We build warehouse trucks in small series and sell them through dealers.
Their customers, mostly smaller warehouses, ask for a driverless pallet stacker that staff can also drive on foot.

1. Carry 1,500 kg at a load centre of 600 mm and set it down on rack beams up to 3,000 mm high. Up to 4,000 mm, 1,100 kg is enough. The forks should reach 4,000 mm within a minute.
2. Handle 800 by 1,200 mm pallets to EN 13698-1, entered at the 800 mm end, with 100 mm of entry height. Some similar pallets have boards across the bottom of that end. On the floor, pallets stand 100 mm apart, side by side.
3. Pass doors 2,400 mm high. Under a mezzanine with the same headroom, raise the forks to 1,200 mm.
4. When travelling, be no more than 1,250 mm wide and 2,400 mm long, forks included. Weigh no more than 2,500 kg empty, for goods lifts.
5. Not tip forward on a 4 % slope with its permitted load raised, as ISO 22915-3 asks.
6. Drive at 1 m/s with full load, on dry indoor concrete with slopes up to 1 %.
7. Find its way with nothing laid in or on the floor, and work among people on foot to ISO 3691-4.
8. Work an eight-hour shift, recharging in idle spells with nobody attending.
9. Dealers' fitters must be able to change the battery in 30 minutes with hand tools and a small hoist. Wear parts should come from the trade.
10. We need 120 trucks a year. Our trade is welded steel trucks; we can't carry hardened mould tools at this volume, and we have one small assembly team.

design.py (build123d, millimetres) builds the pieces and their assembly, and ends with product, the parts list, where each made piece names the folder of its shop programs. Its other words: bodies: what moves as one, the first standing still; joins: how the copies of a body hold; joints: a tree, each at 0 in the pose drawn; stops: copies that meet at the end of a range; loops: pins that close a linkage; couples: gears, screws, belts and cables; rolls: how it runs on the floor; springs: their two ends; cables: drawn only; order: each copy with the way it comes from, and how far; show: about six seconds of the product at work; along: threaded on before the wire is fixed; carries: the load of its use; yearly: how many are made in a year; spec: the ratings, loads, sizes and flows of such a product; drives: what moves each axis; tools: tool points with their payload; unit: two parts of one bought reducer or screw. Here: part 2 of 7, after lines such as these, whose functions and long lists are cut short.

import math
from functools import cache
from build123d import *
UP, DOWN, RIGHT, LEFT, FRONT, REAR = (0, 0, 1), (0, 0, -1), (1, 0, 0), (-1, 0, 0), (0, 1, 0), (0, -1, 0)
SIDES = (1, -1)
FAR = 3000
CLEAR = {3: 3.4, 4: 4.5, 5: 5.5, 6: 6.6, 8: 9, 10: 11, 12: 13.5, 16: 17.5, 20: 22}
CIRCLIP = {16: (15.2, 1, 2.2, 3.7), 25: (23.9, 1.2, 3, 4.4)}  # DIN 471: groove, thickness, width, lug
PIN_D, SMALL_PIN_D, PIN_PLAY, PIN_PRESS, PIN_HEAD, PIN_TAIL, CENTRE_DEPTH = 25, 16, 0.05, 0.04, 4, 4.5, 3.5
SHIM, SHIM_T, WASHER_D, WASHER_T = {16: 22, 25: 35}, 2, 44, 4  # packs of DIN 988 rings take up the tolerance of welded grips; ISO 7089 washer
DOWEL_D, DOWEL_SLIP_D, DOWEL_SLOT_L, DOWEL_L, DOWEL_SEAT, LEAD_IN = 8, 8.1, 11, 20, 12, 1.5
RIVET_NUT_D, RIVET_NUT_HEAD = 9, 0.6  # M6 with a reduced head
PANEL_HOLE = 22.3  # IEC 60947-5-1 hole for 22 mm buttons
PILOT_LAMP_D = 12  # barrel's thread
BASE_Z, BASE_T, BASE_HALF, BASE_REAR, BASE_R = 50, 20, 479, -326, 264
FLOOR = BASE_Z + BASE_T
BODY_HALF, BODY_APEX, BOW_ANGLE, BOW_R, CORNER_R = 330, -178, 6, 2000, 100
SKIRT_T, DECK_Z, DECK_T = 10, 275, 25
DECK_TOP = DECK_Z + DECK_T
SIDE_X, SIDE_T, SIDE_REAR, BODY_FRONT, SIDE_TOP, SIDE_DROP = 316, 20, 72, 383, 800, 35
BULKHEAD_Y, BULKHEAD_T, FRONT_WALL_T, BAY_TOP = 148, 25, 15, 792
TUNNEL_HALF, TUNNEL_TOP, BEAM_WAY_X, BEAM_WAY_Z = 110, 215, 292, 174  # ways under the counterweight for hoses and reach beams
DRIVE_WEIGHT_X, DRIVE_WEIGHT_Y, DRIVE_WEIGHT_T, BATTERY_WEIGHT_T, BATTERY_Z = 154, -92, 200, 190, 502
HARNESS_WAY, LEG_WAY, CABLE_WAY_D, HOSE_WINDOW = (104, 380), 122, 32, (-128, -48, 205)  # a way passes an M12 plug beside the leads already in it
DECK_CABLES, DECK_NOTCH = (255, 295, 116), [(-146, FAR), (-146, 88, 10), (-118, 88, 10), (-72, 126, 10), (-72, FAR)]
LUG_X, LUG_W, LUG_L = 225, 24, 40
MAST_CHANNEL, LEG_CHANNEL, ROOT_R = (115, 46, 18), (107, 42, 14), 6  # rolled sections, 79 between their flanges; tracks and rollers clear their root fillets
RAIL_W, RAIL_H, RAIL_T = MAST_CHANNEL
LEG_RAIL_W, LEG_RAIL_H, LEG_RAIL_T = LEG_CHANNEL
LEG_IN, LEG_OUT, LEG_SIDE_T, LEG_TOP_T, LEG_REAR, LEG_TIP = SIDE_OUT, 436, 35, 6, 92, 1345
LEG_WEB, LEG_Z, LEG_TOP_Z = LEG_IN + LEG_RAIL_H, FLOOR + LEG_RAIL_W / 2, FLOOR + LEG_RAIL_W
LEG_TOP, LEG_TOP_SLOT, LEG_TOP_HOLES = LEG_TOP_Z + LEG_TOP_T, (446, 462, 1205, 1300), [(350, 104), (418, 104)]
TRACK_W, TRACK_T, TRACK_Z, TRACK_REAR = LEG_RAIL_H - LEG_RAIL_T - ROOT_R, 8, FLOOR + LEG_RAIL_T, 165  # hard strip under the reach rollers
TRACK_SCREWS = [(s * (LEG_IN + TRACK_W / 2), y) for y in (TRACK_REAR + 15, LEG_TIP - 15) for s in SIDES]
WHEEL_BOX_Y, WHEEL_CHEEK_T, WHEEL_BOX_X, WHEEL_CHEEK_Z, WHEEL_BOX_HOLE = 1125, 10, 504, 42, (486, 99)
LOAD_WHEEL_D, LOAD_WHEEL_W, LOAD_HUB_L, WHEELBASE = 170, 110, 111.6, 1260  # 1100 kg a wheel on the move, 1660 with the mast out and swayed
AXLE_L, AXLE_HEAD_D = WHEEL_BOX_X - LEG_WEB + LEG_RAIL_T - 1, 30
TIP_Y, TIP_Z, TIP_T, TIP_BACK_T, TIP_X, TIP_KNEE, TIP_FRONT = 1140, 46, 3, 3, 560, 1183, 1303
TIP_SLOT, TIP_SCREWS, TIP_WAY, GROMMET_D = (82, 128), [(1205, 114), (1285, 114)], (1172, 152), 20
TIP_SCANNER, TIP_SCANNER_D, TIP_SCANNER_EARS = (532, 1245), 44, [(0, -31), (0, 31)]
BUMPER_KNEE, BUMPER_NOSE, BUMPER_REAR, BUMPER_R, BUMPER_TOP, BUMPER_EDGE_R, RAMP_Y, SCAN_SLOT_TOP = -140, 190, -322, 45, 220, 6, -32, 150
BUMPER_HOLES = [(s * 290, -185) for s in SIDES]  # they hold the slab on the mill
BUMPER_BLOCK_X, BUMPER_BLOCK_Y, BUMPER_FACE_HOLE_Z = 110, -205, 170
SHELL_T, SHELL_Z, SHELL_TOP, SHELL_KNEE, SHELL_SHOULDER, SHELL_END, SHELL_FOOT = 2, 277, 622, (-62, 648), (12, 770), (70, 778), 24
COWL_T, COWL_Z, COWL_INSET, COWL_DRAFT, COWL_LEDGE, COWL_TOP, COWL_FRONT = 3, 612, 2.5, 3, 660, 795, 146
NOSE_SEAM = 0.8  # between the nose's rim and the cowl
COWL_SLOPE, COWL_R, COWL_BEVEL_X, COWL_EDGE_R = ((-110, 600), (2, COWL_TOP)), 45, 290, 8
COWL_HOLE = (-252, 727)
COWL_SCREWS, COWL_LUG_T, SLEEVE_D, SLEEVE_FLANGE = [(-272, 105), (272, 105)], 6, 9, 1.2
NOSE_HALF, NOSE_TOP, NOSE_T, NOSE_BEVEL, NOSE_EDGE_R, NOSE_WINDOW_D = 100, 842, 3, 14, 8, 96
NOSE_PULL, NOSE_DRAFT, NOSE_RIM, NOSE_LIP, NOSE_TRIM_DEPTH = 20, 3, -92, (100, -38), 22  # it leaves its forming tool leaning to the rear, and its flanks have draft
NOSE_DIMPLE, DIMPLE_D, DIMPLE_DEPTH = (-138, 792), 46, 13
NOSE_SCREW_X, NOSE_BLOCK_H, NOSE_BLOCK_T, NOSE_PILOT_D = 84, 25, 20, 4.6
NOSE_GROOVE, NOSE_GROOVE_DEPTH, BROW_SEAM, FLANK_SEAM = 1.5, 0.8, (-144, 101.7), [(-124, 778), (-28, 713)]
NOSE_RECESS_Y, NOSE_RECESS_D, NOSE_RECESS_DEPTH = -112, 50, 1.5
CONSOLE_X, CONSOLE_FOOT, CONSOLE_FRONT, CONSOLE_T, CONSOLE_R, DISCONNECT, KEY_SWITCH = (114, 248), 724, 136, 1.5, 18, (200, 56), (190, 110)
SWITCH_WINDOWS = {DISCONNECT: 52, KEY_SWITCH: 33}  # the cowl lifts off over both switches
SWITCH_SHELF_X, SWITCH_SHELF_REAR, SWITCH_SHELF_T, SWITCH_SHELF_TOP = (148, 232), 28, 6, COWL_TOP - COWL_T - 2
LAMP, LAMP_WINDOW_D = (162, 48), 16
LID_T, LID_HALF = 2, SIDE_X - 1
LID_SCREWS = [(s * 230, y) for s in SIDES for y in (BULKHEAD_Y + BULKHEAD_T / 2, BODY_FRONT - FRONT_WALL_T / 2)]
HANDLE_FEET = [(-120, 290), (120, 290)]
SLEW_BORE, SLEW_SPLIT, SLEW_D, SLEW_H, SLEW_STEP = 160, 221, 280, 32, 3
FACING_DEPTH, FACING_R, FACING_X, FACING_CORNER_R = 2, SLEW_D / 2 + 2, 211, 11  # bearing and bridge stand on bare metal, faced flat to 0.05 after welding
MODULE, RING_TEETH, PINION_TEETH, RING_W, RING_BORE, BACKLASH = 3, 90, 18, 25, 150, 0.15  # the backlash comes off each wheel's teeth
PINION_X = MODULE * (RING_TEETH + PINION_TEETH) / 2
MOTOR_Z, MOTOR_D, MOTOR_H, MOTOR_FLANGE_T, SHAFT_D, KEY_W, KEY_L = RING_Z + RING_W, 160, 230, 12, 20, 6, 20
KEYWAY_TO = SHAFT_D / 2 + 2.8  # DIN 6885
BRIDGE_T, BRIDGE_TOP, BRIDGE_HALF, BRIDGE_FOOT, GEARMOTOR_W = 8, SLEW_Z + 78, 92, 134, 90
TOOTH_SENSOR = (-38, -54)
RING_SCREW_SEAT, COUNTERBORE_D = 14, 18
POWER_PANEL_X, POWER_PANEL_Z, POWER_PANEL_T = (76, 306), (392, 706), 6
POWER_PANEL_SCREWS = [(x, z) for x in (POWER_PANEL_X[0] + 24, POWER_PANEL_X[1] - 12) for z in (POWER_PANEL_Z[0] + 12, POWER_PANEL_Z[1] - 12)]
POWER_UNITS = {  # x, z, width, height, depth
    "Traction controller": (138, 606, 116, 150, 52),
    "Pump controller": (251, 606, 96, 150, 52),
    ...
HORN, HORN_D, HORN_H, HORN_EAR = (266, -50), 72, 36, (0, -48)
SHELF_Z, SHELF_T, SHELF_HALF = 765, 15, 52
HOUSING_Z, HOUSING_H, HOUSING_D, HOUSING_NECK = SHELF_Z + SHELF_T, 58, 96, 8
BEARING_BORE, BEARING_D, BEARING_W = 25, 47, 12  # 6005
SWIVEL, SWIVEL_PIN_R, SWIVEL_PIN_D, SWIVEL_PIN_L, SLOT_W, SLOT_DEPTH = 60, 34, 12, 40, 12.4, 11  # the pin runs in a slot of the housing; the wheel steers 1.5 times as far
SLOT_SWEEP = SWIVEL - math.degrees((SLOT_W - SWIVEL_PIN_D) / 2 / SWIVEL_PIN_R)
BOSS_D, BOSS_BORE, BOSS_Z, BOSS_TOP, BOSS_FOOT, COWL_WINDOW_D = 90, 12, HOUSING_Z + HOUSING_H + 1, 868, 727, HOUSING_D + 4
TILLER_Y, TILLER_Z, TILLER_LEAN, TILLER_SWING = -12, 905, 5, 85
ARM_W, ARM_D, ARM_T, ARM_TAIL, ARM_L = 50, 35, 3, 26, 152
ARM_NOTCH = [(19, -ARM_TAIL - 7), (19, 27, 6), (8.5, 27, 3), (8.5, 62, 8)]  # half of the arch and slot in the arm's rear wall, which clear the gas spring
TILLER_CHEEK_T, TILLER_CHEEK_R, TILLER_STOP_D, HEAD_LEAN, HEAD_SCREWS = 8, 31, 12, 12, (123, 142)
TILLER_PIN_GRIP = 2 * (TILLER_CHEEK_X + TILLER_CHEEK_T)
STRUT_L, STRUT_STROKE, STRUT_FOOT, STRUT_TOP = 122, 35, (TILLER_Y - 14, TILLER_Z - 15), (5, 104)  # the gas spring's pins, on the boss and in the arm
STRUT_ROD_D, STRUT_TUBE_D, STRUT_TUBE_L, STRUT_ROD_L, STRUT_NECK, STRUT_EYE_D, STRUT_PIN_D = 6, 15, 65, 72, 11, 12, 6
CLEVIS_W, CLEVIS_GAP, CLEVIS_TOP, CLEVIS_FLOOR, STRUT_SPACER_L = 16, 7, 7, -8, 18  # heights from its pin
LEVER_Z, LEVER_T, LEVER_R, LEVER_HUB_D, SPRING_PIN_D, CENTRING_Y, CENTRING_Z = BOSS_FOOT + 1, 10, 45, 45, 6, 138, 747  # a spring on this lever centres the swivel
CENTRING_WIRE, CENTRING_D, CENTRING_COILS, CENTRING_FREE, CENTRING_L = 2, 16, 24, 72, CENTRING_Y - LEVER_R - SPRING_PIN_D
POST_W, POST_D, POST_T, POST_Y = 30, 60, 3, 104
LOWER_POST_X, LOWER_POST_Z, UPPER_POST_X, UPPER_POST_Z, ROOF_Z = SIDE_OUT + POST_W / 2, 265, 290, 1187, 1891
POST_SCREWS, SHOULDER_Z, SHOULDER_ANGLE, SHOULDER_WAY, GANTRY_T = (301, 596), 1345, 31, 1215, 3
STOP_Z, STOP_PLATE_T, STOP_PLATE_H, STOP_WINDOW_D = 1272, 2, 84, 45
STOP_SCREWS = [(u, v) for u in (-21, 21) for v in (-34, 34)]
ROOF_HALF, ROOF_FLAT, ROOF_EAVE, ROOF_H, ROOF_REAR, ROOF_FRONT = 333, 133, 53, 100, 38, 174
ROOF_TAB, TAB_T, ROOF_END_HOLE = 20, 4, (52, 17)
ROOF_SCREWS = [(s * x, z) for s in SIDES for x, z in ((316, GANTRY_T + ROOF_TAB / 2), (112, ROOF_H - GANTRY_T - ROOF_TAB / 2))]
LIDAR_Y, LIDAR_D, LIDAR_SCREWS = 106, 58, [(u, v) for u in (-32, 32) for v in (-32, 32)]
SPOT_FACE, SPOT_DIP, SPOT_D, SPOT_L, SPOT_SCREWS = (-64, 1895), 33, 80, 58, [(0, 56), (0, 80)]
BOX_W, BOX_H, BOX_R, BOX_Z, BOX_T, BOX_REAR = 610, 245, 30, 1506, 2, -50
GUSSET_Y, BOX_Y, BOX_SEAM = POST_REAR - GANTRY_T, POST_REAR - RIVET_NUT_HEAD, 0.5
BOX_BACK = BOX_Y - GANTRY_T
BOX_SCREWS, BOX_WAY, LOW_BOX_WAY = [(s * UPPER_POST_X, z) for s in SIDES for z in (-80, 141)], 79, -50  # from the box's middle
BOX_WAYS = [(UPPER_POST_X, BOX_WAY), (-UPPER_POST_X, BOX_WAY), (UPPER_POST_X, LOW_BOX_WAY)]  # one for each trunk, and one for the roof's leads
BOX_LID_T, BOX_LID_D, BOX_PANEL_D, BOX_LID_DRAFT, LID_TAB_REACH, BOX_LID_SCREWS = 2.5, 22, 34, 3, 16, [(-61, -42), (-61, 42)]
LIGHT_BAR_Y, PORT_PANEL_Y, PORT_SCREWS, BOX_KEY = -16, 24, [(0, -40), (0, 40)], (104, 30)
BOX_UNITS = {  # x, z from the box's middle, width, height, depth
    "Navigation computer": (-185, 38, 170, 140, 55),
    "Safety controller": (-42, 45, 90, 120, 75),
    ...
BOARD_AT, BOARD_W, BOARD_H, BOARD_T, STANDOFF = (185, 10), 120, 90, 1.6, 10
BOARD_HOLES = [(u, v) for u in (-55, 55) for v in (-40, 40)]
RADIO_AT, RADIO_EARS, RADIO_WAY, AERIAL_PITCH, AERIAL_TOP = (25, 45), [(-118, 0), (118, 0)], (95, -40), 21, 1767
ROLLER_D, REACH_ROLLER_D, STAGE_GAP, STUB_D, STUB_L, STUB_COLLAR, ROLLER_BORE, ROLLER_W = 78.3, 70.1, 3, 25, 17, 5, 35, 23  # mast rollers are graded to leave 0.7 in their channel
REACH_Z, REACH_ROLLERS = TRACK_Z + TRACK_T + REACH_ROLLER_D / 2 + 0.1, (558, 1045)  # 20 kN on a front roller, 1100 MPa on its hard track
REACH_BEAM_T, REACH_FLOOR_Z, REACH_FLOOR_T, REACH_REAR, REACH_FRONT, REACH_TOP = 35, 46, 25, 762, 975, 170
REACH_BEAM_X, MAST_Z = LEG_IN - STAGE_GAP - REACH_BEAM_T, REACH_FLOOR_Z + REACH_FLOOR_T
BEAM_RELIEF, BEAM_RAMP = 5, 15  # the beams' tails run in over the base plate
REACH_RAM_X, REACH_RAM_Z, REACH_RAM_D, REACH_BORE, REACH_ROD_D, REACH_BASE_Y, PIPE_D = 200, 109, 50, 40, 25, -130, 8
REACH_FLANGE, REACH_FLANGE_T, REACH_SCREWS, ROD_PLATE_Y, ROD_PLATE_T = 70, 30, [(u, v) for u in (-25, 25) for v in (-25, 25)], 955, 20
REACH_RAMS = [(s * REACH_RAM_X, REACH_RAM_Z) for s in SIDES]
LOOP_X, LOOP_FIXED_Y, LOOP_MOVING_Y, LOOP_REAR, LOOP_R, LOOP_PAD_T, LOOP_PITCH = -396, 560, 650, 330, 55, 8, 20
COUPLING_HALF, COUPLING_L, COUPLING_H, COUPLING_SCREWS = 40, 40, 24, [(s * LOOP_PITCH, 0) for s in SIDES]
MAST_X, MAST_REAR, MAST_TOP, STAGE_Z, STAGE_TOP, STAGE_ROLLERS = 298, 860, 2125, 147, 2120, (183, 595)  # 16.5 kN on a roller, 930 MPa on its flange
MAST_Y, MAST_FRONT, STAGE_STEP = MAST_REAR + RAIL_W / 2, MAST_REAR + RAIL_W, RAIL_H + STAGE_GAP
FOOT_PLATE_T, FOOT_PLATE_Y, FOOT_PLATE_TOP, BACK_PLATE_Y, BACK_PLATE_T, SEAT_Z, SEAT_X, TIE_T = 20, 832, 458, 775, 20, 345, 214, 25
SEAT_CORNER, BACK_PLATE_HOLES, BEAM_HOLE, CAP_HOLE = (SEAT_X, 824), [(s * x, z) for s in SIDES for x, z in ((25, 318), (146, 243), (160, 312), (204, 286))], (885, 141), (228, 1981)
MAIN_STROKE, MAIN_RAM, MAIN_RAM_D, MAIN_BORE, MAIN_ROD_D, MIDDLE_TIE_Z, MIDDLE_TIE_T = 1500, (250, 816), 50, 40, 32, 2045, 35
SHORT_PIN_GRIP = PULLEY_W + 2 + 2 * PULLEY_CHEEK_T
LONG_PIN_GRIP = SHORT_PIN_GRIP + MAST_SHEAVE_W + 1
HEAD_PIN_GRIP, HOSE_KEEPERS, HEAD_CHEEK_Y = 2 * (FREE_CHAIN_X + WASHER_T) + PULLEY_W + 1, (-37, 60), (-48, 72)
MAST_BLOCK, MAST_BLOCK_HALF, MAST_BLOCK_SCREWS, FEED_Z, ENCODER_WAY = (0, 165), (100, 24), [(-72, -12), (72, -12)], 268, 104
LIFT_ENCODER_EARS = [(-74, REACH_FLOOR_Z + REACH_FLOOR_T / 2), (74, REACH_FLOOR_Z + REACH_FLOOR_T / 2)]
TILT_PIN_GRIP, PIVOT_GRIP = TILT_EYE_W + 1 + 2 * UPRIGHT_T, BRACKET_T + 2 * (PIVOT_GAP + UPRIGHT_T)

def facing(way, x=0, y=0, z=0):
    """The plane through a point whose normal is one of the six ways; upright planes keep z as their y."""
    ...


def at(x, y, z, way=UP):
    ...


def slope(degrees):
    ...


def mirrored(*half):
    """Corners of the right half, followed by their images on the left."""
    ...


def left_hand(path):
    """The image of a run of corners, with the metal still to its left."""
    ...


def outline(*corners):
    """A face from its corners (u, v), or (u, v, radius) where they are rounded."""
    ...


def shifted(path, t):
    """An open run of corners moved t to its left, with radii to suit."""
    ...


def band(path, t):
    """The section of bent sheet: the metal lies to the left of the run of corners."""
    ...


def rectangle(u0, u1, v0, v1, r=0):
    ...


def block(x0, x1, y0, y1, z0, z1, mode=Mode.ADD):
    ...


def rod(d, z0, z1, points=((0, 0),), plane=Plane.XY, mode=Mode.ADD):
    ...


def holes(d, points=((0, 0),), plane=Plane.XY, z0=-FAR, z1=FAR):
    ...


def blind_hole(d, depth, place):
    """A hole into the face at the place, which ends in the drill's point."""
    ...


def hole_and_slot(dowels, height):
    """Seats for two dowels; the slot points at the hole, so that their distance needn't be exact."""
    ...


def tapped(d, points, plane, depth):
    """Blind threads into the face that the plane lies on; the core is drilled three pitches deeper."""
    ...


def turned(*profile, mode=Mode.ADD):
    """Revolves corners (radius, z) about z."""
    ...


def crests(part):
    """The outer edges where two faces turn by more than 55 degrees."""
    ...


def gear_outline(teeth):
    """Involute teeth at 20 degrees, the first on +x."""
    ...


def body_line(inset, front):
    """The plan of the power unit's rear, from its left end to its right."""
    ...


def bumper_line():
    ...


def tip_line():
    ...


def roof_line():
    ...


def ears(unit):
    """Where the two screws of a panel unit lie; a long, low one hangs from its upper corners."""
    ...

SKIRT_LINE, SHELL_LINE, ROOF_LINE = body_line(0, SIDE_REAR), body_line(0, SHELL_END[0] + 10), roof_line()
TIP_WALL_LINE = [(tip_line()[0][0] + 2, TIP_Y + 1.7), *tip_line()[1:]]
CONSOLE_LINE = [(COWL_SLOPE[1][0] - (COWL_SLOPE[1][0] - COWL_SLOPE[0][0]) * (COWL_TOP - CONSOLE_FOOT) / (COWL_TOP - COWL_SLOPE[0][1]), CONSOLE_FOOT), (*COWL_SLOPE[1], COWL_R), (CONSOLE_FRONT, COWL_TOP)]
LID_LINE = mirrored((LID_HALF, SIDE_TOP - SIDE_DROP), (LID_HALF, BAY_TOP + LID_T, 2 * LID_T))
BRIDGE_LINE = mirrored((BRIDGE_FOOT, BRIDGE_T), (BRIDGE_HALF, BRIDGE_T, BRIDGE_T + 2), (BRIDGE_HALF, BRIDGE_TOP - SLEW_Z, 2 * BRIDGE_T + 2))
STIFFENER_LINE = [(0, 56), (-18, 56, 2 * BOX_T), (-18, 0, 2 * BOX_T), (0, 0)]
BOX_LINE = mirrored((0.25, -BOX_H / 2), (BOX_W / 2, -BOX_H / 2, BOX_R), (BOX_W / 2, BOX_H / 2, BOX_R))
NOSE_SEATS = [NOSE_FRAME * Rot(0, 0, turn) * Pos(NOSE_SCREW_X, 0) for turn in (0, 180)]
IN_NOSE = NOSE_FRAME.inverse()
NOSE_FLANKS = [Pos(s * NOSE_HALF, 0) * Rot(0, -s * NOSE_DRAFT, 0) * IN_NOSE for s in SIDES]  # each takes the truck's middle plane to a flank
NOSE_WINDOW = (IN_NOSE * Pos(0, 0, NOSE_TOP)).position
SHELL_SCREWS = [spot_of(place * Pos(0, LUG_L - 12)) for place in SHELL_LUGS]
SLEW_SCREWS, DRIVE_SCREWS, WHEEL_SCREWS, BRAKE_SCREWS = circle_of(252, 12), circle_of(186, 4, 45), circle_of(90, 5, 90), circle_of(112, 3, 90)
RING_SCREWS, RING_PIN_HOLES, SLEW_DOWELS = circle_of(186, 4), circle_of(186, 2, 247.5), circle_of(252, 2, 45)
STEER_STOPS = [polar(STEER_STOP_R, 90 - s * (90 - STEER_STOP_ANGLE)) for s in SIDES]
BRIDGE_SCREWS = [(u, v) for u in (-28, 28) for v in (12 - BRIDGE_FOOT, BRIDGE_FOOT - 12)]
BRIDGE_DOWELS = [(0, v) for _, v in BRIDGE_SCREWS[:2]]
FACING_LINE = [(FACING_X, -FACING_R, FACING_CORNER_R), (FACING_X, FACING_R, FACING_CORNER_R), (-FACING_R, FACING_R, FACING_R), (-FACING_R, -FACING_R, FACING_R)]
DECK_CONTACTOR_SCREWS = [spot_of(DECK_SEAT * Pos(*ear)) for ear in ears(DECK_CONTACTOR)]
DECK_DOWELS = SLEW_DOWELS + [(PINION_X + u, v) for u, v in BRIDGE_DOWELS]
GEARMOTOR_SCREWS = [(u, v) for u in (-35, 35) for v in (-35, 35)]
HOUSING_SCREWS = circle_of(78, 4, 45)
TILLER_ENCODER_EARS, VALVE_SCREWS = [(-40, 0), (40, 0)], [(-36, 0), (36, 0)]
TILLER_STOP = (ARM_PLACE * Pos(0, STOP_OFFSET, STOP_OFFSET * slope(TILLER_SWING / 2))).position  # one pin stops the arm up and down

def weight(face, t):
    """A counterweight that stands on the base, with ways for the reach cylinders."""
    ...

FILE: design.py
@cache
def make_battery_weight():  # the battery stands on it
    with BuildPart() as slab:
        weight(outline(*mirrored((TUNNEL_HALF + 4, TUNNEL_TOP, 15), (TUNNEL_HALF + 4, FLOOR), (BEAM_WAY_X, FLOOR), (BEAM_WAY_X, BEAM_WAY_Z + 4, 10), (SIDE_X - 4, BEAM_WAY_Z + 4), (SIDE_X - 4, BATTERY_Z, 10))), BATTERY_WEIGHT_T)
    return slab.part


@cache
def make_drive_deck():
    with BuildPart() as deck:
        extrude(outline(*body_line(SHELL_T + 1, SIDE_REAR), (SIDE_X, SIDE_REAR), (SIDE_X, BULKHEAD_Y), (-SIDE_X, BULKHEAD_Y), (-SIDE_X, SIDE_REAR)), DECK_T)
        extrude(Plane.XY.offset(DECK_T - FACING_DEPTH) * outline(*FACING_LINE), FACING_DEPTH, mode=Mode.SUBTRACT)
        holes(SLEW_SPLIT - 5)
        holes(5, DECK_CONTACTOR_SCREWS)
        holes(10, SLEW_SCREWS)
        holes(12, STEER_STOPS)
        holes(8, [(PINION_X + u, v) for u, v in BRIDGE_SCREWS])
        holes(DOWEL_D, DECK_DOWELS)
        holes(6, [*SHELL_SCREWS, (HORN[0] + HORN_EAR[0], HORN[1] + HORN_EAR[1])])
        extrude(rectangle(*DECK_CABLES, FAR, 10), DECK_T, mode=Mode.SUBTRACT)
        extrude(outline(*DECK_NOTCH), DECK_T, mode=Mode.SUBTRACT)
    return deck.part


@cache
def make_flank_strip():  # closes the gap behind the shell's slanted edge
    with BuildPart() as strip:
        extrude(rectangle(0, SIDE_REAR, 0, COWL_Z - 4 - DECK_TOP), 10)
    return strip.part


@cache
def make_cowl_lug():
    x, y = COWL_SCREWS[1]
    with BuildPart() as lug:
        extrude(outline((x - 14, y - 14, 6), (x + 14, y - 14), (x + 14, BULKHEAD_Y), (x - 34, BULKHEAD_Y), (x - 34, y + 14)), COWL_LUG_T)
        holes(6, [(x, y)])
    return lug.part


@cache
def make_tiller_shelf():
    with BuildPart() as shelf:
        extrude(outline(*mirrored((SHELF_HALF, -SHELF_HALF, 15), (SHELF_HALF, BULKHEAD_Y))), SHELF_T)
        holes(42)
        holes(CLEAR[6], HOUSING_SCREWS)
        holes(4, TILLER_ENCODER_EARS)
        holes(SPRING_PIN_D, [(0, CENTRING_Y)])
    return shelf.part


@cache
def make_switch_shelf():  # the switches and their leads stay on the chassis when the cowl comes off
    with BuildPart() as shelf:
        extrude(outline(*((x, SWITCH_SHELF_REAR, 10) for x in SWITCH_SHELF_X), *((x, BULKHEAD_Y) for x in SWITCH_SHELF_X[::-1])), SWITCH_SHELF_T)
        holes(PANEL_HOLE, SWITCH_WINDOWS)
        holes(PILOT_LAMP_D + 0.2, [LAMP])
    return shelf.part


# ---------------------------------------------------------------- outriggers


def channel(width, height, t, length):
    """Rolled channel along z, its back on x = 0 and its flanges towards -x."""
    inside = width / 2 - t
    extrude(outline((0, -width / 2), (0, width / 2), (-height, width / 2), (-height, inside), (-t, inside), (-t, -inside), (-height, -inside), (-height, -width / 2)), length)


def leg_channel(side):
    """It runs back from the outrigger's tip, where its web bears the inner end of the load axle."""
    with BuildPart() as rail:
        channel(*LEG_CHANNEL, LEG_TIP - LEG_REAR)
        holes(CABLE_WAY_D, [(0, LEG_TIP - LEG_WAY)], Plane.YZ)
        holes(CLEAR[6], [(side * (x - LEG_WEB), LEG_TIP - y) for x, y in TRACK_SCREWS if x > 0], facing((0, -side, 0)), z0=0)
        blind_hole(PIN_D, LEG_RAIL_T, Plane.YZ.location * Pos(side * (LOAD_WHEEL_D / 2 - LEG_Z), LEG_TIP - WHEELBASE))
    return rail.part


@cache
def make_right_leg_channel():
    return leg_channel(1)


@cache
def make_left_leg_channel():
    return leg_channel(-1)


@cache
def make_reach_track():
    with BuildPart() as track:
        extrude(rectangle(-TRACK_W / 2, TRACK_W / 2, TRACK_REAR, LEG_TIP, 3), TRACK_T)
        holes(6, [(0, y) for x, y in TRACK_SCREWS if x > 0])
    return track.part


@cache
def make_leg_side():
    with BuildPart() as side:
        extrude(rectangle(0, WHEEL_BOX_Y - LEG_REAR, 0, LEG_RAIL_W), LEG_SIDE_T)
    return side.part


@cache
def make_leg_top():
    with BuildPart() as top:
        extrude(outline((LEG_IN, LEG_REAR), (LEG_OUT, LEG_REAR), (LEG_OUT, WHEEL_BOX_Y - 12, 10), (WHEEL_BOX_X, WHEEL_BOX_Y), (WHEEL_BOX_X, LEG_TIP), (LEG_IN, LEG_TIP, 8)), LEG_TOP_T)
        extrude(rectangle(*LEG_TOP_SLOT, 8), LEG_TOP_T, mode=Mode.SUBTRACT)
        holes(8, LEG_TOP_HOLES)
    return top.part


@cache
def make_wheel_box_plate():
    with BuildPart() as plate:
        extrude(rectangle(LEG_WEB, WHEEL_BOX_X, BASE_Z, LEG_TOP_Z), TIP_Y - WHEEL_BOX_Y)
        extrude(rectangle(0, LEG_OUT - LEG_SIDE_T, TIP_WAY[1] - 14, TIP_WAY[1] + 10, 8), TIP_Y - WHEEL_BOX_Y, mode=Mode.SUBTRACT)  # the scanner's cable passes here
        holes(6, [WHEEL_BOX_HOLE])
    return plate.part


@cache
def make_outer_wheel_cheek():
    with BuildPart() as cheek:
        extrude(outline((TIP_Y, BASE_Z), (WHEELBASE - 25, WHEEL_CHEEK_Z), (LEG_TIP - 50, WHEEL_CHEEK_Z, 30), (LEG_TIP, FLOOR + 10, 30), (LEG_TIP, LEG_TOP_Z), (TIP_Y, LEG_TOP_Z)), WHEEL_CHEEK_T)
        holes(AXLE_HEAD_D, [(WHEELBASE, LOAD_WHEEL_D / 2)])
        holes(8, TIP_SCREWS)
        holes(GROMMET_D, [TIP_WAY])
    return cheek.part


def axle_profile():
    """Its thick end is tight in the outer cheek, and shut in between the wheel's bearing and the scanner's housing."""
    r, head = (PIN_D - PIN_PLAY) / 2, (AXLE_HEAD_D + PIN_PRESS) / 2
    return [(0, 0), (head - 0.5, 0), (head, -0.5), (head, 0.5 - WHEEL_CHEEK_T), (head - 0.5, -WHEEL_CHEEK_T), (r, -WHEEL_CHEEK_T), (r, 1 - AXLE_L), (r - 1, -AXLE_L), (CENTRE_DEPTH * slope(30), -AXLE_L), (0, CENTRE_DEPTH - AXLE_L)]


@cache
def make_load_axle():
    with BuildPart() as axle:
        turned(*axle_profile())
        tapped(10, [(0, 0)], Plane.XY, 16)  # for a puller
    return axle.part


def pin_profile(d, grip, seat):
    """A pin that hangs from its head on z = 0: tight over its seat, with a DIN 471 groove just past the grip."""
    r, (groove, clip, _, _), end = (d - PIN_PLAY) / 2, CIRCLIP[d], -grip - PIN_TAIL
    near, far = -grip - 0.2, -grip - 0.3 - clip
    neck = [(d / 2 + PIN_PRESS / 2, 0), (d / 2 + PIN_PRESS / 2, -seat), (r, -seat - 0.5)] if seat else [(r, 0)]
    return [(0, PIN_HEAD), (d / 2 + 3.5, PIN_HEAD), (d / 2 + 4, PIN_HEAD - 0.5), (d / 2 + 4, 0), *neck, (r, near), (groove / 2, near), (groove / 2, far), (r, far), (r, end + 1), (r - 1, end), (CENTRE_DEPTH * slope(30), end), (0, end + CENTRE_DEPTH)]


def pin_maker(d, grip, seat):
    @cache
    def make():
        with BuildPart() as pin:
            turned(*pin_profile(d, grip, seat))
        return pin.part

    return make


PIVOT_PIN = (PIN_D, PIVOT_GRIP + SHIM_T, 15)  # diameter, grip, length of the tight seat
LONG_PULLEY_PIN, SHORT_PULLEY_PIN, CROSSHEAD_PIN = (PIN_D, LONG_PIN_GRIP + SHIM_T, 9), (PIN_D, SHORT_PIN_GRIP + SHIM_T, 9), (PIN_D, HEAD_PIN_GRIP, 0)
TILT_ROD_PIN, TILLER_ARM_PIN = (SMALL_PIN_D, TILT_PIN_GRIP + SHIM_T, 0), (SMALL_PIN_D, TILLER_PIN_GRIP + SHIM_T, 7)
make_pivot_pin = pin_maker(*PIVOT_PIN)
make_long_pulley_pin = pin_maker(*LONG_PULLEY_PIN)
make_short_pulley_pin = pin_maker(*SHORT_PULLEY_PIN)
make_head_pin = pin_maker(*CROSSHEAD_PIN)
make_tilt_pin = pin_maker(*TILT_ROD_PIN)
make_tiller_pin = pin_maker(*TILLER_ARM_PIN)


def tip_wall(side):
    (x, y), knee = tip_line()[0], tip_line()[1]
    start = Vector(x, y) + (Vector(knee[0], knee[1]) - Vector(x, y)) * 0.4
    inward = (Vector(y - knee[1], knee[0] - x)).normalized() * 10
    with BuildPart() as wall:
        extrude(band(TIP_WALL_LINE, TIP_T), LEG_TOP - TIP_Z - 2 * TIP_T)
        window = outline(tuple(start + inward)[:2], tuple(start - inward)[:2], (TIP_X + 20, y), (TIP_X + 20, TIP_FRONT + 10), (x - 5, TIP_FRONT + 10))
        extrude(Plane.XY.offset(TIP_SLOT[0] - TIP_Z - TIP_T) * window, TIP_SLOT[1] - TIP_SLOT[0], mode=Mode.SUBTRACT)
        if side < 0:
            mirror(about=Plane.YZ, mode=Mode.REPLACE)
    return wall.part


@cache
def make_right_tip_wall():
    return tip_wall(1)


@cache
def make_left_tip_wall():
    return tip_wall(-1)


@cache
def make_tip_top():
    with BuildPart() as top:
        extrude(outline((WHEEL_BOX_X, TIP_Y), *tip_line(), (WHEEL_BOX_X, TIP_FRONT)), TIP_T)
    return top.part


@cache
def make_tip_floor():
    with BuildPart() as floor:
        add(make_tip_top())
        holes(TIP_SCANNER_D + 1, [TIP_SCANNER])
        holes(3, [(TIP_SCANNER[0] + u, TIP_SCANNER[1] + v) for u, v in TIP_SCANNER_EARS])
    return floor.part


@cache
def make_tip_back():
    with BuildPart() as back:
        extrude(rectangle(TIP_Y, TIP_FRONT, TIP_Z + TIP_T, LEG_TOP - TIP_T), TIP_BACK_T)
        holes(CLEAR[8], TIP_SCREWS)
        holes(GROMMET_D, [TIP_WAY])
    return back.part


# ---------------------------------------------------------------- bumper and covers


@cache
def make_bumper():  # solid, as it is part of the counterweight
    height = BUMPER_TOP - SCAN_SLOT_TOP
    with BuildPart() as slab:
        extrude(outline(*bumper_line(), (LEG_OUT, RAMP_Y + 20), (-LEG_OUT, RAMP_Y + 20)), height)
        fillet(slab.edges().group_by(Axis.Z)[-1].filter_by(lambda edge: edge.center().Y < RAMP_Y + 19), BUMPER_EDGE_R)
        block(-LEG_OUT, LEG_OUT, RAMP_Y, 0, 0, height, Mode.SUBTRACT)
        extrude(outline(*body_line(-1.5, 50)), height, mode=Mode.SUBTRACT)
        holes(6, BUMPER_HOLES)
        for s in SIDES:  # a spare hole in the middle of each slanted face
            middle = (s * (LEG_OUT + BUMPER_NOSE) / 2, (BUMPER_KNEE + BUMPER_REAR) / 2, BUMPER_FACE_HOLE_Z - SCAN_SLOT_TOP)
            blind_hole(6, 12, Plane(middle, z_dir=(s * (BUMPER_KNEE - BUMPER_REAR), BUMPER_NOSE - LEG_OUT, 0)).location)
    return slab.part


@cache
def make_bumper_block():  # the scanner looks out past the two
    corner = LEG_OUT - (LEG_OUT - BUMPER_NOSE) * (BUMPER_BLOCK_Y - BUMPER_KNEE) / (BUMPER_REAR - BUMPER_KNEE)
    with BuildPart() as slab:
        extrude(outline((BUMPER_BLOCK_X, BUMPER_BLOCK_Y), (corner, BUMPER_BLOCK_Y), *bumper_line()[-2:], (BUMPER_BLOCK_X, RAMP_Y)), SCAN_SLOT_TOP - FLOOR)
        extrude(outline(*body_line(-1.5, 50)), SCAN_SLOT_TOP - FLOOR, mode=Mode.SUBTRACT)
    return slab.part


@cache
def make_bumper_ramp():
    with BuildPart() as slab:
        extrude(outline((RAMP_Y, FLOOR), (LEG_REAR, FLOOR), (LEG_REAR, LEG_TOP), (RAMP_Y, BUMPER_TOP)), LEG_OUT - LEG_IN)
    return slab.part


@cache
def make_shell():
    with BuildPart() as shell:
        extrude(Plane.XY.offset(SHELL_Z) * band(SHELL_LINE, SHELL_T), COWL_TOP - SHELL_Z)
        flank = outline((BODY_APEX, SHELL_Z), (SHELL_FOOT, SHELL_Z), SHELL_END, (*SHELL_SHOULDER, 20), (*SHELL_KNEE, 20), (-135, SHELL_TOP, 100), (BODY_APEX, SHELL_TOP))
        extrude(Plane.YZ * flank, BODY_HALF + 10, both=True, mode=Mode.INTERSECT)
    return shell.part


@cache
def make_shell_lug():
    with BuildPart() as lug:
        extrude(outline((-LUG_W / 2, 0), (LUG_W / 2, 0), (LUG_W / 2, LUG_L, 6), (-LUG_W / 2, LUG_L, 6)), GANTRY_T)
        holes(CLEAR[6], [(0, LUG_L - 12)])
    return lug.part


def cowl_slope(front):
    return [(front, COWL_TOP), (*COWL_SLOPE[1], COWL_R), COWL_SLOPE[0]]


@cache
def cowl_body(wall, foot=COWL_Z, front=COWL_FRONT):
    """The cowl's outer body, or with a wall the room inside it."""
    lean = lambda z: (z - COWL_Z) * slope(COWL_DRAFT)
    plan = lambda z, inset: Plane.XY.offset(z) * outline(*body_line(inset, front + 20))
    rim, bevel = wall * math.sqrt(2), math.radians(25)

    def across(x, inset):
        path = shifted(cowl_slope(front + 30), inset)
        return Plane.YZ.offset(x) * outline(*path, (path[-1][0], foot - 40), (front + 30, foot - 40))

    def hump(z):
        half = NOSE_HALF - 22 - wall - lean(z) * 2
        return Plane.XY.offset(z) * rectangle(-half, half, -half, 60, 18 - wall)

    def sides(z):
        _, *rear, _ = body_line(COWL_INSET, 0)
        waist = [(BODY_HALF - COWL_INSET, SIDE_REAR - 20, 18), (SIDE_X - 2, SIDE_REAR - 6, 6), (SIDE_X - 2, front)]  # it narrows between the side plates
        return Plane.XY.offset(z) * outline(*shifted([*left_hand(waist), *rear, *waist], wall + lean(z)))

    ridge, eave = COWL_BEVEL_X - wall * math.tan(bevel / 2), 50 * math.tan(bevel) + wall / math.cos(bevel)
    with BuildPart() as body:
        loft([across(-COWL_BEVEL_X - 50, eave), across(-ridge, wall), across(ridge, wall), across(COWL_BEVEL_X + 50, eave)], ruled=True)
        loft([plan(foot - 30, foot - 30 - SHELL_TOP - 4 + rim), plan(COWL_LEDGE - wall, COWL_LEDGE - wall - SHELL_TOP - 4 + rim)], ruled=True)
        loft([hump(COWL_LEDGE - 20), hump(COWL_TOP - wall)], ruled=True)  # room for the tiller's bearing, under the nose
        loft([sides(foot), sides(COWL_TOP + 10)], ruled=True, mode=Mode.INTERSECT)
        fillet(crests(body.part).filter_by(lambda edge: edge.center().Z > foot + 1 and edge.center().Y < front - 1), COWL_EDGE_R - wall)
    return body.part


@cache
def make_cowl():
    with BuildPart() as cowl:
        add(cowl_body(0))
        add(cowl_body(COWL_T, COWL_Z - 5, COWL_FRONT + 5), mode=Mode.SUBTRACT)
        holes(COWL_WINDOW_D)
        for place, d in SWITCH_WINDOWS.items():
            holes(d, [place])
        holes(LAMP_WINDOW_D, [LAMP])
        holes(SLEEVE_D + 0.5, COWL_SCREWS)
        (y0, z0), (y1, z1), (x, z) = *COWL_SLOPE, COWL_HOLE
        holes(8, plane=Plane((x, y0 + (y1 - y0) * (z - z0) / (z1 - z0), z), z_dir=(0, z0 - z1, y1 - y0)), z0=-10, z1=10)
        for seat in NOSE_SEATS:
            holes(6, plane=Plane(seat), z0=-10, z1=10)
    return cowl.part


@cache
def nose_body(wall, rim=NOSE_RIM):
    """The nose's outer body, or with a wall the room inside it."""
    side = shifted([(184, 695), (124, 830, 28), (60, NOSE_TOP, 100), (-172, NOSE_TOP, 45), (-206, 765, 90), (-150, 573)], wall)
    with BuildPart() as body:
        extrude(IN_NOSE * (Plane.YZ * outline(*side)), 2 * NOSE_HALF, both=True)
        for s, flank in zip(SIDES, NOSE_FLANKS):
            split(bisect_by=Plane(flank * at(-s * wall, 0, 0, (-s, 0, 0))))
        is_aloft = lambda edge: edge.center().Z > NOSE_RIM
        flanks = body.faces().filter_by(lambda face: abs(face.normal_at().X) > 0.9)
        chamfer(flanks.edges().filter_by(is_aloft), NOSE_BEVEL - wall * (1 - slope(22.5)))
        fillet(body.edges(Select.LAST).filter_by(is_aloft).filter_by(lambda edge: abs(edge.tangent_at(0.5).X) < 0.2), NOSE_EDGE_R - wall)
        with Locations(IN_NOSE * Pos(0, NOSE_RECESS_Y, NOSE_TOP - wall)):
            Cone(NOSE_RECESS_D / 2 - 3, NOSE_RECESS_D / 2, NOSE_RECESS_DEPTH, align=(Align.CENTER, Align.CENTER, Align.MAX), mode=Mode.SUBTRACT)
        split(bisect_by=Plane.XY.offset(rim))
    return body.part


def nose_trim():
    """The lower edge of the nose's flanks, which follows the cowl from front to rear."""
    (y0, z0), (y1, z1) = COWL_SLOPE
    foot = y0 + (y1 - y0) * (COWL_LEDGE - z0) / (z1 - z0)
    return shifted([*cowl_slope(COWL_FRONT + 30)[:2], (foot, COWL_LEDGE, 3), (-131, COWL_LEDGE, 6), (-172, 617)], -NOSE_SEAM)


@cache
def make_nose():
    trim, faces = nose_trim(), [Plane(flank * at(0, 0, 0, RIGHT)) for flank in NOSE_FLANKS]
    with BuildPart() as nose:
        add(nose_body(0))
        add(nose_body(NOSE_T, NOSE_RIM - 5), mode=Mode.SUBTRACT)
        extrude(Pos(0, *NOSE_LIP) * rectangle(-FAR, FAR, 0, FAR), -FAR, mode=Mode.SUBTRACT)
        for face, opposite in zip(faces, faces[::-1]):
            extrude(face * outline(*trim, (trim[0][0], trim[-1][1])), NOSE_TRIM_DEPTH, opposite.z_dir, both=True, mode=Mode.SUBTRACT)
            holes(DIMPLE_D, [NOSE_DIMPLE], face, -10, 10)
            extrude(face * band(shifted(FLANK_SEAM, -NOSE_GROOVE / 2), NOSE_GROOVE), NOSE_GROOVE_DEPTH, both=True, mode=Mode.SUBTRACT)
        extrude(Pos(0, *BROW_SEAM) * rectangle(-FAR, FAR, -NOSE_GROOVE / 2, NOSE_GROOVE / 2), 5, mode=Mode.SUBTRACT)  # the seam across the brow
        holes(NOSE_WINDOW_D, [(0, NOSE_WINDOW.Y)])
    return nose.part

@cache
def make_nose_block():  # glued into a flank, it takes a screw from under the cowl
    flank = NOSE_HALF - NOSE_T - NOSE_SCREW_X
    with BuildPart() as nose_block:
        extrude(outline((-8, 0), (flank, 0), (flank - NOSE_BLOCK_H * slope(NOSE_DRAFT), NOSE_BLOCK_H), (-8, NOSE_BLOCK_H)), NOSE_BLOCK_T / 2, both=True)
        holes(NOSE_PILOT_D, plane=Plane.XZ)
    return nose_block.part


@cache
def make_console():
    with BuildPart() as console:
        extrude(Plane.YZ.offset(CONSOLE_X[0]) * band(CONSOLE_LINE, CONSOLE_T), CONSOLE_X[1] - CONSOLE_X[0])
        fillet(console.edges().filter_by(lambda edge: abs(edge.length - CONSOLE_T) < 0.01).group_by(Axis.Z)[0].sort_by(Axis.X)[-1], CONSOLE_R)
        for place, d in SWITCH_WINDOWS.items():
            holes(d, [place])
        holes(LAMP_WINDOW_D, [LAMP])
    return console.part


@cache
def make_battery_lid():
    with BuildPart() as lid:
        extrude(Plane.XZ.offset(-BULKHEAD_Y) * band(LID_LINE, LID_T), BULKHEAD_Y - BODY_FRONT)
        holes(CLEAR[6], LID_SCREWS + HANDLE_FEET)
    return lid.part


# ---------------------------------------------------------------- steering and tiller


@cache
def make_steering_ring():
    with BuildPart() as ring:
        extrude(gear_outline(RING_TEETH), RING_W, dir=UP)
        bore = RING_BORE / 2
        turned((0, 0), (bore + LEAD_IN, 0), (bore, LEAD_IN), (bore, RING_W - LEAD_IN), (bore + LEAD_IN, RING_W), (0, RING_W), mode=Mode.SUBTRACT)
        holes(CLEAR[10], DRIVE_SCREWS + RING_SCREWS)
        holes(COUNTERBORE_D, RING_SCREWS, z0=RING_SCREW_SEAT)  # these screws hold the gearbox while the motor is off
        holes(DOWEL_D, RING_PIN_HOLES)  # one takes the dowel, and both hold the ring on the mill
    return ring.part


@cache
def make_steering_pinion():
    with BuildPart() as pinion:
        extrude(gear_outline(PINION_TEETH), RING_W + 2, dir=UP)
        holes(SHAFT_D)
        block(0, KEYWAY_TO, -KEY_W / 2, KEY_W / 2, 0, RING_W + 2, Mode.SUBTRACT)  # DIN 6885 keyway
    return pinion.part


@cache
def make_steering_bridge():
    with BuildPart() as bridge:
        extrude(Plane.YZ * band(BRIDGE_LINE, BRIDGE_T), GEARMOTOR_W / 2, both=True)
        holes(50)  # centres the gear motor's spigot
        hole_and_slot(BRIDGE_DOWELS, BRIDGE_T)
        holes(8, GEARMOTOR_SCREWS)
        holes(CLEAR[8], BRIDGE_SCREWS)
        holes(8, [TOOTH_SENSOR])
    return bridge.part


@cache
def make_power_panel():
    with BuildPart() as panel:
        extrude(rectangle(*POWER_PANEL_X, *POWER_PANEL_Z, 6), POWER_PANEL_T)
        holes(CLEAR[8], POWER_PANEL_SCREWS)
        holes(5, [spot for unit in POWER_UNITS.values() for spot in ears(unit)])
    return panel.part


def housing_profile():
    seat, neck, top = BEARING_D / 2 - 0.01, BEARING_D / 2 - 2.5, HOUSING_H
    outside = [(HOUSING_D / 2, 0), (HOUSING_D / 2, top - HOUSING_NECK), (BOSS_D / 2, top - HOUSING_NECK + (HOUSING_D - BOSS_D) / 2), (BOSS_D / 2, top)]
    return [*outside, (seat + 0.5, top), (seat, top - 0.5), (seat, top - BEARING_W), (neck, top - BEARING_W), (neck, BEARING_W), (seat, BEARING_W), (seat, 0.5), (seat + 0.5, 0)]


@cache
def make_tiller_housing():
    with BuildPart() as housing:
        turned(*housing_profile())
        tapped(6, HOUSING_SCREWS, facing(DOWN), 13)
        with BuildSketch(Plane.XY.offset(HOUSING_H)):
            SlotArc(Edge.make_circle(SWIVEL_PIN_R, start_angle=90 - SLOT_SWEEP, end_angle=90 + SLOT_SWEEP), SLOT_W)
        extrude(amount=-SLOT_DEPTH, mode=Mode.SUBTRACT)
    return housing.part


def boss_profile():
    r, groove, clip, seat = BEARING_BORE / 2 + 0.003, CIRCLIP[25][0] / 2, HOUSING_Z - BOSS_TOP - 0.1, HOUSING_Z + HOUSING_H - BOSS_TOP
    foot, under = BOSS_FOOT - BOSS_TOP, BOSS_Z - BOSS_TOP
    head = [(BOSS_BORE / 2, 0), (BOSS_D / 2 - 1, 0), (BOSS_D / 2, -1), (BOSS_D / 2, under), (15.5, under), (15.5, seat), (r, seat)]
    return [*head, (r, clip), (groove, clip), (groove, clip - 1.3), (r, clip - 1.3), (r, foot + 1), (r - 1, foot), (BOSS_BORE / 2, foot)]


@cache
def make_tiller_boss():
    with BuildPart() as boss:
        turned(*boss_profile())
        holes(SWIVEL_PIN_D, [(0, SWIVEL_PIN_R)])
        holes(6, [(0, -13)], Plane.YZ, z0=BOSS_D / 2 - 8)  # for a hook spanner
    return boss.part


@cache
def make_strut_clevis():
    half = CLEVIS_W / 2
    with BuildPart() as clevis:
        block(-half, half, -half, half, BOSS_TOP - STRUT_FOOT[1], CLEVIS_TOP)
        block(-CLEVIS_GAP / 2, CLEVIS_GAP / 2, -half, half, CLEVIS_FLOOR, CLEVIS_TOP, Mode.SUBTRACT)
        holes(STRUT_PIN_D, plane=Plane.YZ)
    return clevis.part


@cache
def make_tiller_cheek():
    r = TILLER_CHEEK_R
    with BuildPart() as cheek:
        extrude(outline((-r + 3, BOSS_TOP), (r - 3, BOSS_TOP), (r, BOSS_TOP + 6), (r, 942, r - 1), (-r, 942, r - 1), (-r, BOSS_TOP + 6)), TILLER_CHEEK_T)
        holes(SMALL_PIN_D, [(TILLER_Y, TILLER_Z)])
        holes(TILLER_STOP_D, [(TILLER_STOP.Y, TILLER_STOP.Z)])
    return cheek.part


@cache
def make_centring_lever():
    with BuildPart() as lever:
        rod(LEVER_HUB_D, 0, LEVER_T)
        extrude(rectangle(-11, 11, 0, LEVER_R + 11, 10), LEVER_T)
        holes(BEARING_BORE + 0.1)
        holes(SPRING_PIN_D, [(0, LEVER_R)])
        holes(6, [(0, LEVER_T / 2)], Plane.XZ, z0=0)
    return lever.part


@cache
def make_centring_spring():  # hooked in the necks of two pins: 36 N straight ahead and 105 N at full swivel
    with BuildPart() as spring:
        rod(CENTRING_D, 0, CENTRING_L)
        holes(CENTRING_D - 2 * CENTRING_WIRE)
    return spring.part


def box_tube(width, depth, wall, z0, z1):
    extrude(Plane.XY.offset(z0) * rectangle(-width / 2, width / 2, -depth / 2, depth / 2, wall + 1), z1 - z0)
    extrude(Plane.XY.offset(z0) * rectangle(wall - width / 2, width / 2 - wall, wall - depth / 2, depth / 2 - wall, 1), z1 - z0, mode=Mode.SUBTRACT)


@cache
def make_tiller_arm():
    with BuildPart() as arm:
        box_tube(ARM_W, ARM_D, ARM_T, -ARM_TAIL, ARM_L)
        holes(SMALL_PIN_D, plane=Plane.YZ)
        holes(STRUT_PIN_D, [STRUT_TOP], Plane.YZ)
        extrude(Plane.XZ * outline(*mirrored(*ARM_NOTCH)), ARM_D, mode=Mode.SUBTRACT)
        holes(CLEAR[6], [(0, z) for z in HEAD_SCREWS], Plane.XZ, z1=0)
    return arm.part


# ---------------------------------------------------------------- gantry and control box


@cache
def make_lower_post():
    top = SHOULDER_Z - LOWER_POST_Z
    with BuildPart() as post:
        box_tube(POST_W, POST_D, POST_T, 0, top + POST_W)
        split(bisect_by=Plane((0, 0, top), FRONT, (slope(SHOULDER_ANGLE), 0, 1)), keep=Keep.BOTTOM)
        screws = [(0, z - LOWER_POST_Z) for z in POST_SCREWS]
        holes(25, screws, Plane.YZ, z0=0)
        holes(CLEAR[12], screws, Plane.YZ, z1=0)
        holes(CABLE_WAY_D, [(0, z - LOWER_POST_Z) for z in (HARNESS_WAY[1], SHOULDER_WAY)], Plane.YZ, z1=0)
        holes(STOP_WINDOW_D, [(0, STOP_Z - LOWER_POST_Z)], Plane.YZ)
        holes(3, [(u, STOP_Z - LOWER_POST_Z + v) for u, v in STOP_SCREWS], Plane.YZ, z0=0)
    return post.part


@cache
def make_upper_post():
    with BuildPart() as post:
        box_tube(POST_W, POST_D, POST_T, 0, ROOF_Z - UPPER_POST_Z)
        holes(CABLE_WAY_D, [(0, SHOULDER_WAY - UPPER_POST_Z)], Plane.YZ)
        holes(20, [(0, BOX_Z + z - UPPER_POST_Z) for z in (BOX_WAY, LOW_BOX_WAY)], Plane.XZ, z0=0)
        holes(RIVET_NUT_D, [(0, BOX_Z + z - UPPER_POST_Z) for x, z in BOX_SCREWS if x > 0], Plane.XZ, z0=0)
    return post.part


def shoulder(x, above=0):
    """Height of the mitre that tops the lower post."""
    return SHOULDER_Z - (x - LOWER_POST_X) * slope(SHOULDER_ANGLE) + above / math.cos(math.radians(SHOULDER_ANGLE))


@cache
def make_gusset():
    inner, knee, outer = UPPER_POST_X - POST_W / 2, UPPER_POST_X + POST_W / 2, LOWER_POST_X + POST_W / 2
    with BuildPart() as gusset:
        extrude(outline((inner, UPPER_POST_Z), (outer, UPPER_POST_Z), (outer, shoulder(outer, GANTRY_T)), (knee, shoulder(knee, GANTRY_T)), (inner, shoulder(knee, GANTRY_T))), GANTRY_T)
    return gusset.part


@cache
def make_shoulder_cap():
    run = (LOWER_POST_X - UPPER_POST_X - POST_W / 2) / math.cos(math.radians(SHOULDER_ANGLE))
    with BuildPart() as cap:
        extrude(rectangle(-run, POST_W / 2, -POST_D / 2, POST_D / 2), GANTRY_T)
    return cap.part


@cache
def make_cross_panel():
    half, height, seam, tab = UPPER_POST_X - POST_W / 2, BOX_Z - BOX_H / 2 - UPPER_POST_Z, 3, 24
    with BuildPart() as panel:
        extrude(rectangle(seam - half, half - seam, 0, height), GANTRY_T)
        for z in (64, height - 50):  # tabs bridge the seams to the gussets
            extrude(rectangle(-half, half, z, z + tab), GANTRY_T)
    return panel.part


@cache
def make_cross_channel():
    half = UPPER_POST_X - POST_W / 2 - 4
    with BuildPart() as stiffener:
        extrude(Plane.YZ * band(STIFFENER_LINE, BOX_T), half, both=True)
        holes(6, [(s * 235, 28) for s in SIDES], Plane.XZ)
    return stiffener.part


@cache
def make_roof_floor():
    with BuildPart() as floor:
        extrude(rectangle(GANTRY_T - ROOF_HALF, ROOF_HALF - GANTRY_T, ROOF_REAR + GANTRY_T, ROOF_FRONT - GANTRY_T), GANTRY_T)
        holes(20, [(s * UPPER_POST_X, POST_Y) for s in SIDES])
        holes(10, [(0, POST_Y)])
        holes(CLEAR[6], SPOT_SCREWS)
    return floor.part


@cache
def make_roof_skin():
    with BuildPart() as skin:
        extrude(Plane.XZ.offset(-ROOF_REAR - GANTRY_T) * band(ROOF_LINE, GANTRY_T), ROOF_REAR - ROOF_FRONT + 2 * GANTRY_T)
        holes(LIDAR_D + 6, [(0, LIDAR_Y)])
        holes(CLEAR[4], [(u, LIDAR_Y + v) for u, v in LIDAR_SCREWS])
        holes(CLEAR[4], [ROOF_END_HOLE], Plane.YZ)
    return skin.part


@cache
def make_roof_front():
    with BuildPart() as front:
        extrude(outline(*roof_line()), GANTRY_T)
    return front.part


@cache
def make_roof_cover():
    with BuildPart() as cover:
        extrude(outline(*roof_line()), GANTRY_T)
        holes(CLEAR[4], ROOF_SCREWS)
    return cover.part


@cache
def make_roof_tab():
    with BuildPart() as tab:
        extrude(rectangle(-ROOF_TAB / 2, ROOF_TAB / 2, -ROOF_TAB / 2, ROOF_TAB / 2), TAB_T)
        holes(4)
    return tab.part


@cache
def make_stop_plate():
    with BuildPart() as plate:
        extrude(rectangle(2 - POST_D / 2, POST_D / 2 - 2, -STOP_PLATE_H / 2, STOP_PLATE_H / 2, 3), STOP_PLATE_T)
        holes(PANEL_HOLE)
        holes(CLEAR[3], STOP_SCREWS)
    return plate.part


@cache
def make_box_back():
    x, z, ear = BOX_W / 2, BOX_H / 2, UPPER_POST_X - POST_W / 2
    with BuildPart() as back:
        extrude(outline(*mirrored((x, -z, BOX_R), (x, z + 34, 4), (ear, z + 34, 4), (ear, z))), GANTRY_T)
        holes(CLEAR[6], BOX_SCREWS)
        holes(20, BOX_WAYS)
        holes(14, [RADIO_WAY])
        holes(3, [spot for unit in BOX_UNITS.values() for spot in ears(unit)])
        holes(3, [(RADIO_AT[0] + u, RADIO_AT[1] + v) for u, v in RADIO_EARS])
        holes(4.2, [(BOARD_AT[0] + u, BOARD_AT[1] + v) for u, v in BOARD_HOLES])
    return back.part


@cache
def make_box_wall():
    x, depth = BOX_W / 2, BOX_BACK - BOX_REAR - BOX_SEAM
    with BuildPart() as wall:
        extrude(band(BOX_LINE, BOX_T), depth)
        right, port = Plane((x, 0, 0), DOWN, RIGHT), PORT_PANEL_Y - BOX_BACK
        extrude(right * rectangle(port - 14, port + 14, -32, 32, 3), 5, both=True, mode=Mode.SUBTRACT)
        holes(CLEAR[3], [(port + u, v) for u, v in PORT_SCREWS], right, z0=-5)
        holes(8, [(LIGHT_BAR_Y - BOX_BACK, 0)], right)
        holes(PANEL_HOLE, [(BOX_KEY[0], BOX_BACK - BOX_KEY[1])], Plane.XZ, z0=0)
    return wall.part


@cache
def make_lid_tab():
    with BuildPart() as tab:
        extrude(rectangle(BOX_REAR - LID_TAB_REACH, BOX_REAR + LID_TAB_REACH, -58, 58, 3), TAB_T)
        holes(4, BOX_LID_SCREWS)
    return tab.part


def lid_side(depth):
    """How far the lid's outside stands beyond the box's at a depth; its inside meets the tips of the tabs."""
    return BOX_LID_T - BOX_T + (LID_TAB_REACH - depth) * slope(BOX_LID_DRAFT)


@cache
def box_lid_body(wall, foot=0):
    """The lid's outer body, or with a wall the room inside it; z is its depth."""
    low = -BOX_H / 2 - 3 + wall

    def rim(depth):
        grow = lid_side(depth) - wall
        return Plane.XY.offset(depth) * rectangle(-BOX_W / 2 - grow, BOX_W / 2 + grow, -BOX_H / 2 - grow, BOX_H / 2 + grow, BOX_R + grow)

    def rolled(depth, r):
        """A slab whose lower edge is rolled off."""
        return Plane.YZ * outline((low, foot - 20), (BOX_H, foot - 20), (BOX_H, depth - wall), (low, depth - wall, r - wall))

    def panel(depth):
        inset = (depth - BOX_LID_D) * slope(30) + wall / math.cos(math.radians(30))
        return Plane.XY.offset(depth) * outline(*shifted([(270, -BOX_H), (250, 96, 22), (-250, 96, 22), (-270, -BOX_H)], inset))

    def pad(depth):
        inset = depth - BOX_PANEL_D + wall * math.sqrt(2)
        return Plane.XY.offset(depth) * rectangle(60 + inset, 212 - inset, inset - 48, 62 - inset, 12 - inset)

    with BuildPart() as raised:
        extrude(rolled(BOX_PANEL_D, BOX_PANEL_D - 2), BOX_W / 2, both=True)
        loft([panel(foot - 25), panel(BOX_PANEL_D + 2)], ruled=True, mode=Mode.INTERSECT)
        fillet(crests(raised.part).filter_by(lambda edge: edge.center().Z > BOX_LID_D), 6 - wall)
        loft([pad(BOX_PANEL_D - 6), pad(BOX_PANEL_D + 5 - wall)], ruled=True)
        loft([rim(foot), rim(2 * BOX_PANEL_D)], ruled=True, mode=Mode.INTERSECT)
    with BuildPart() as body:
        extrude(rolled(BOX_LID_D, BOX_LID_D - 4), BOX_W, both=True)
        loft([rim(foot), rim(2 * BOX_PANEL_D)], ruled=True, mode=Mode.INTERSECT)
        fillet(crests(body.part).filter_by(lambda edge: edge.center().Z > foot + 1), 4 - wall)
        add(raised.part)
    return body.part


@cache
def make_box_lid():
    with BuildPart() as lid:
        add(box_lid_body(0))
        add(box_lid_body(BOX_LID_T, -1), mode=Mode.SUBTRACT)
        holes(CLEAR[4], [(v, BOX_REAR - y) for y, v in BOX_LID_SCREWS], Plane.YZ)
    return lid.part


@cache
def make_valve_board():
    with BuildPart() as board:
        extrude(rectangle(-BOARD_W / 2, BOARD_W / 2, -BOARD_H / 2, BOARD_H / 2), BOARD_T)
        holes(3.2, BOARD_HOLES)
    return board.part


# ---------------------------------------------------------------- reach carriage and outer mast


@cache
def make_reach_floor():
    half = REACH_BEAM_X + REACH_BEAM_T
    with BuildPart() as floor:
        extrude(rectangle(-half, half, REACH_REAR, REACH_FRONT), REACH_FLOOR_T)
        tapped(6, [(x, REACH_FLOOR_Z - z) for x, z in LIFT_ENCODER_EARS], Plane((0, REACH_FRONT, 0), RIGHT, FRONT), 12)
    return floor.part


@cache
def make_reach_beam():
    rear, front, tail, r = REACH_ROLLERS[0] - 30, REACH_ROLLERS[1] + 30, MAST_Z + BEAM_RELIEF, 15
    with BuildPart() as beam:
        extrude(outline((rear, tail, r), (REACH_REAR - BEAM_RAMP, tail), (REACH_REAR, MAST_Z), (front, MAST_Z, r), (front, REACH_TOP, r), (rear, REACH_TOP, r)), REACH_BEAM_T)
        holes(STUB_D, [(y, REACH_Z) for y in REACH_ROLLERS])
        holes(12, [BEAM_HOLE])
    return beam.part


@cache
def make_mast_foot_plate():
    front = MAST_FRONT - 12
    middle = (FOOT_PLATE_Y + front) / 2
    with BuildPart() as plate:
        extrude(outline((BACK_PLATE_Y - 8, REACH_TOP), (front, REACH_TOP), (front, FOOT_PLATE_TOP - 16), (middle, FOOT_PLATE_TOP + 4, 200), (FOOT_PLATE_Y, FOOT_PLATE_TOP - 8), (FOOT_PLATE_Y, 240, 80), (BACK_PLATE_Y - 8, 184)), FOOT_PLATE_T)
        extrude(rectangle(middle - 15, middle + 15, 225, 385, 15), FOOT_PLATE_T, mode=Mode.SUBTRACT)
    return plate.part


@cache
def make_rod_plate():
    with BuildPart() as plate:
        extrude(outline((REACH_RAM_X - 30, MAST_Z), (MAST_X - RAIL_H, MAST_Z), (MAST_X - RAIL_H, REACH_RAM_Z + 30), (REACH_RAM_X - 30, REACH_RAM_Z + 30, 20)), ROD_PLATE_T)
        holes(CLEAR[16], REACH_RAMS[:1])
    return plate.part


@cache
def make_mast_back_plate():
    with BuildPart() as plate:
        extrude(outline(*mirrored((MAST_X, MAST_Z), (MAST_X, SEAT_Z), (SEAT_X - 10, SEAT_Z), (SEAT_X - 25, SEAT_Z - 15))), BACK_PLATE_T)
        way = REACH_FLANGE / 2 + 5
        for x, z in REACH_RAMS:
            extrude(rectangle(x - way, x + way, 0, z + way, 6), BACK_PLATE_T, mode=Mode.SUBTRACT)
        holes(30, [(s * MAIN_RAM[0], FEED_Z) for s in SIDES])  # feed pipes to the main cylinders
        holes(20, [(0, ENCODER_WAY)])
        holes(9, BACK_PLATE_HOLES)
        holes(6, [(MAST_BLOCK[0] + u, MAST_BLOCK[1] + v) for u, v in MAST_BLOCK_SCREWS])
    return plate.part


@cache
def make_loop_pad():
    with BuildPart() as pad:
        extrude(rectangle(5 - COUPLING_HALF, COUPLING_HALF - 5, -COUPLING_L / 2, COUPLING_L / 2, 3), LOOP_PAD_T)
        holes(6, COUPLING_SCREWS)
    return pad.part
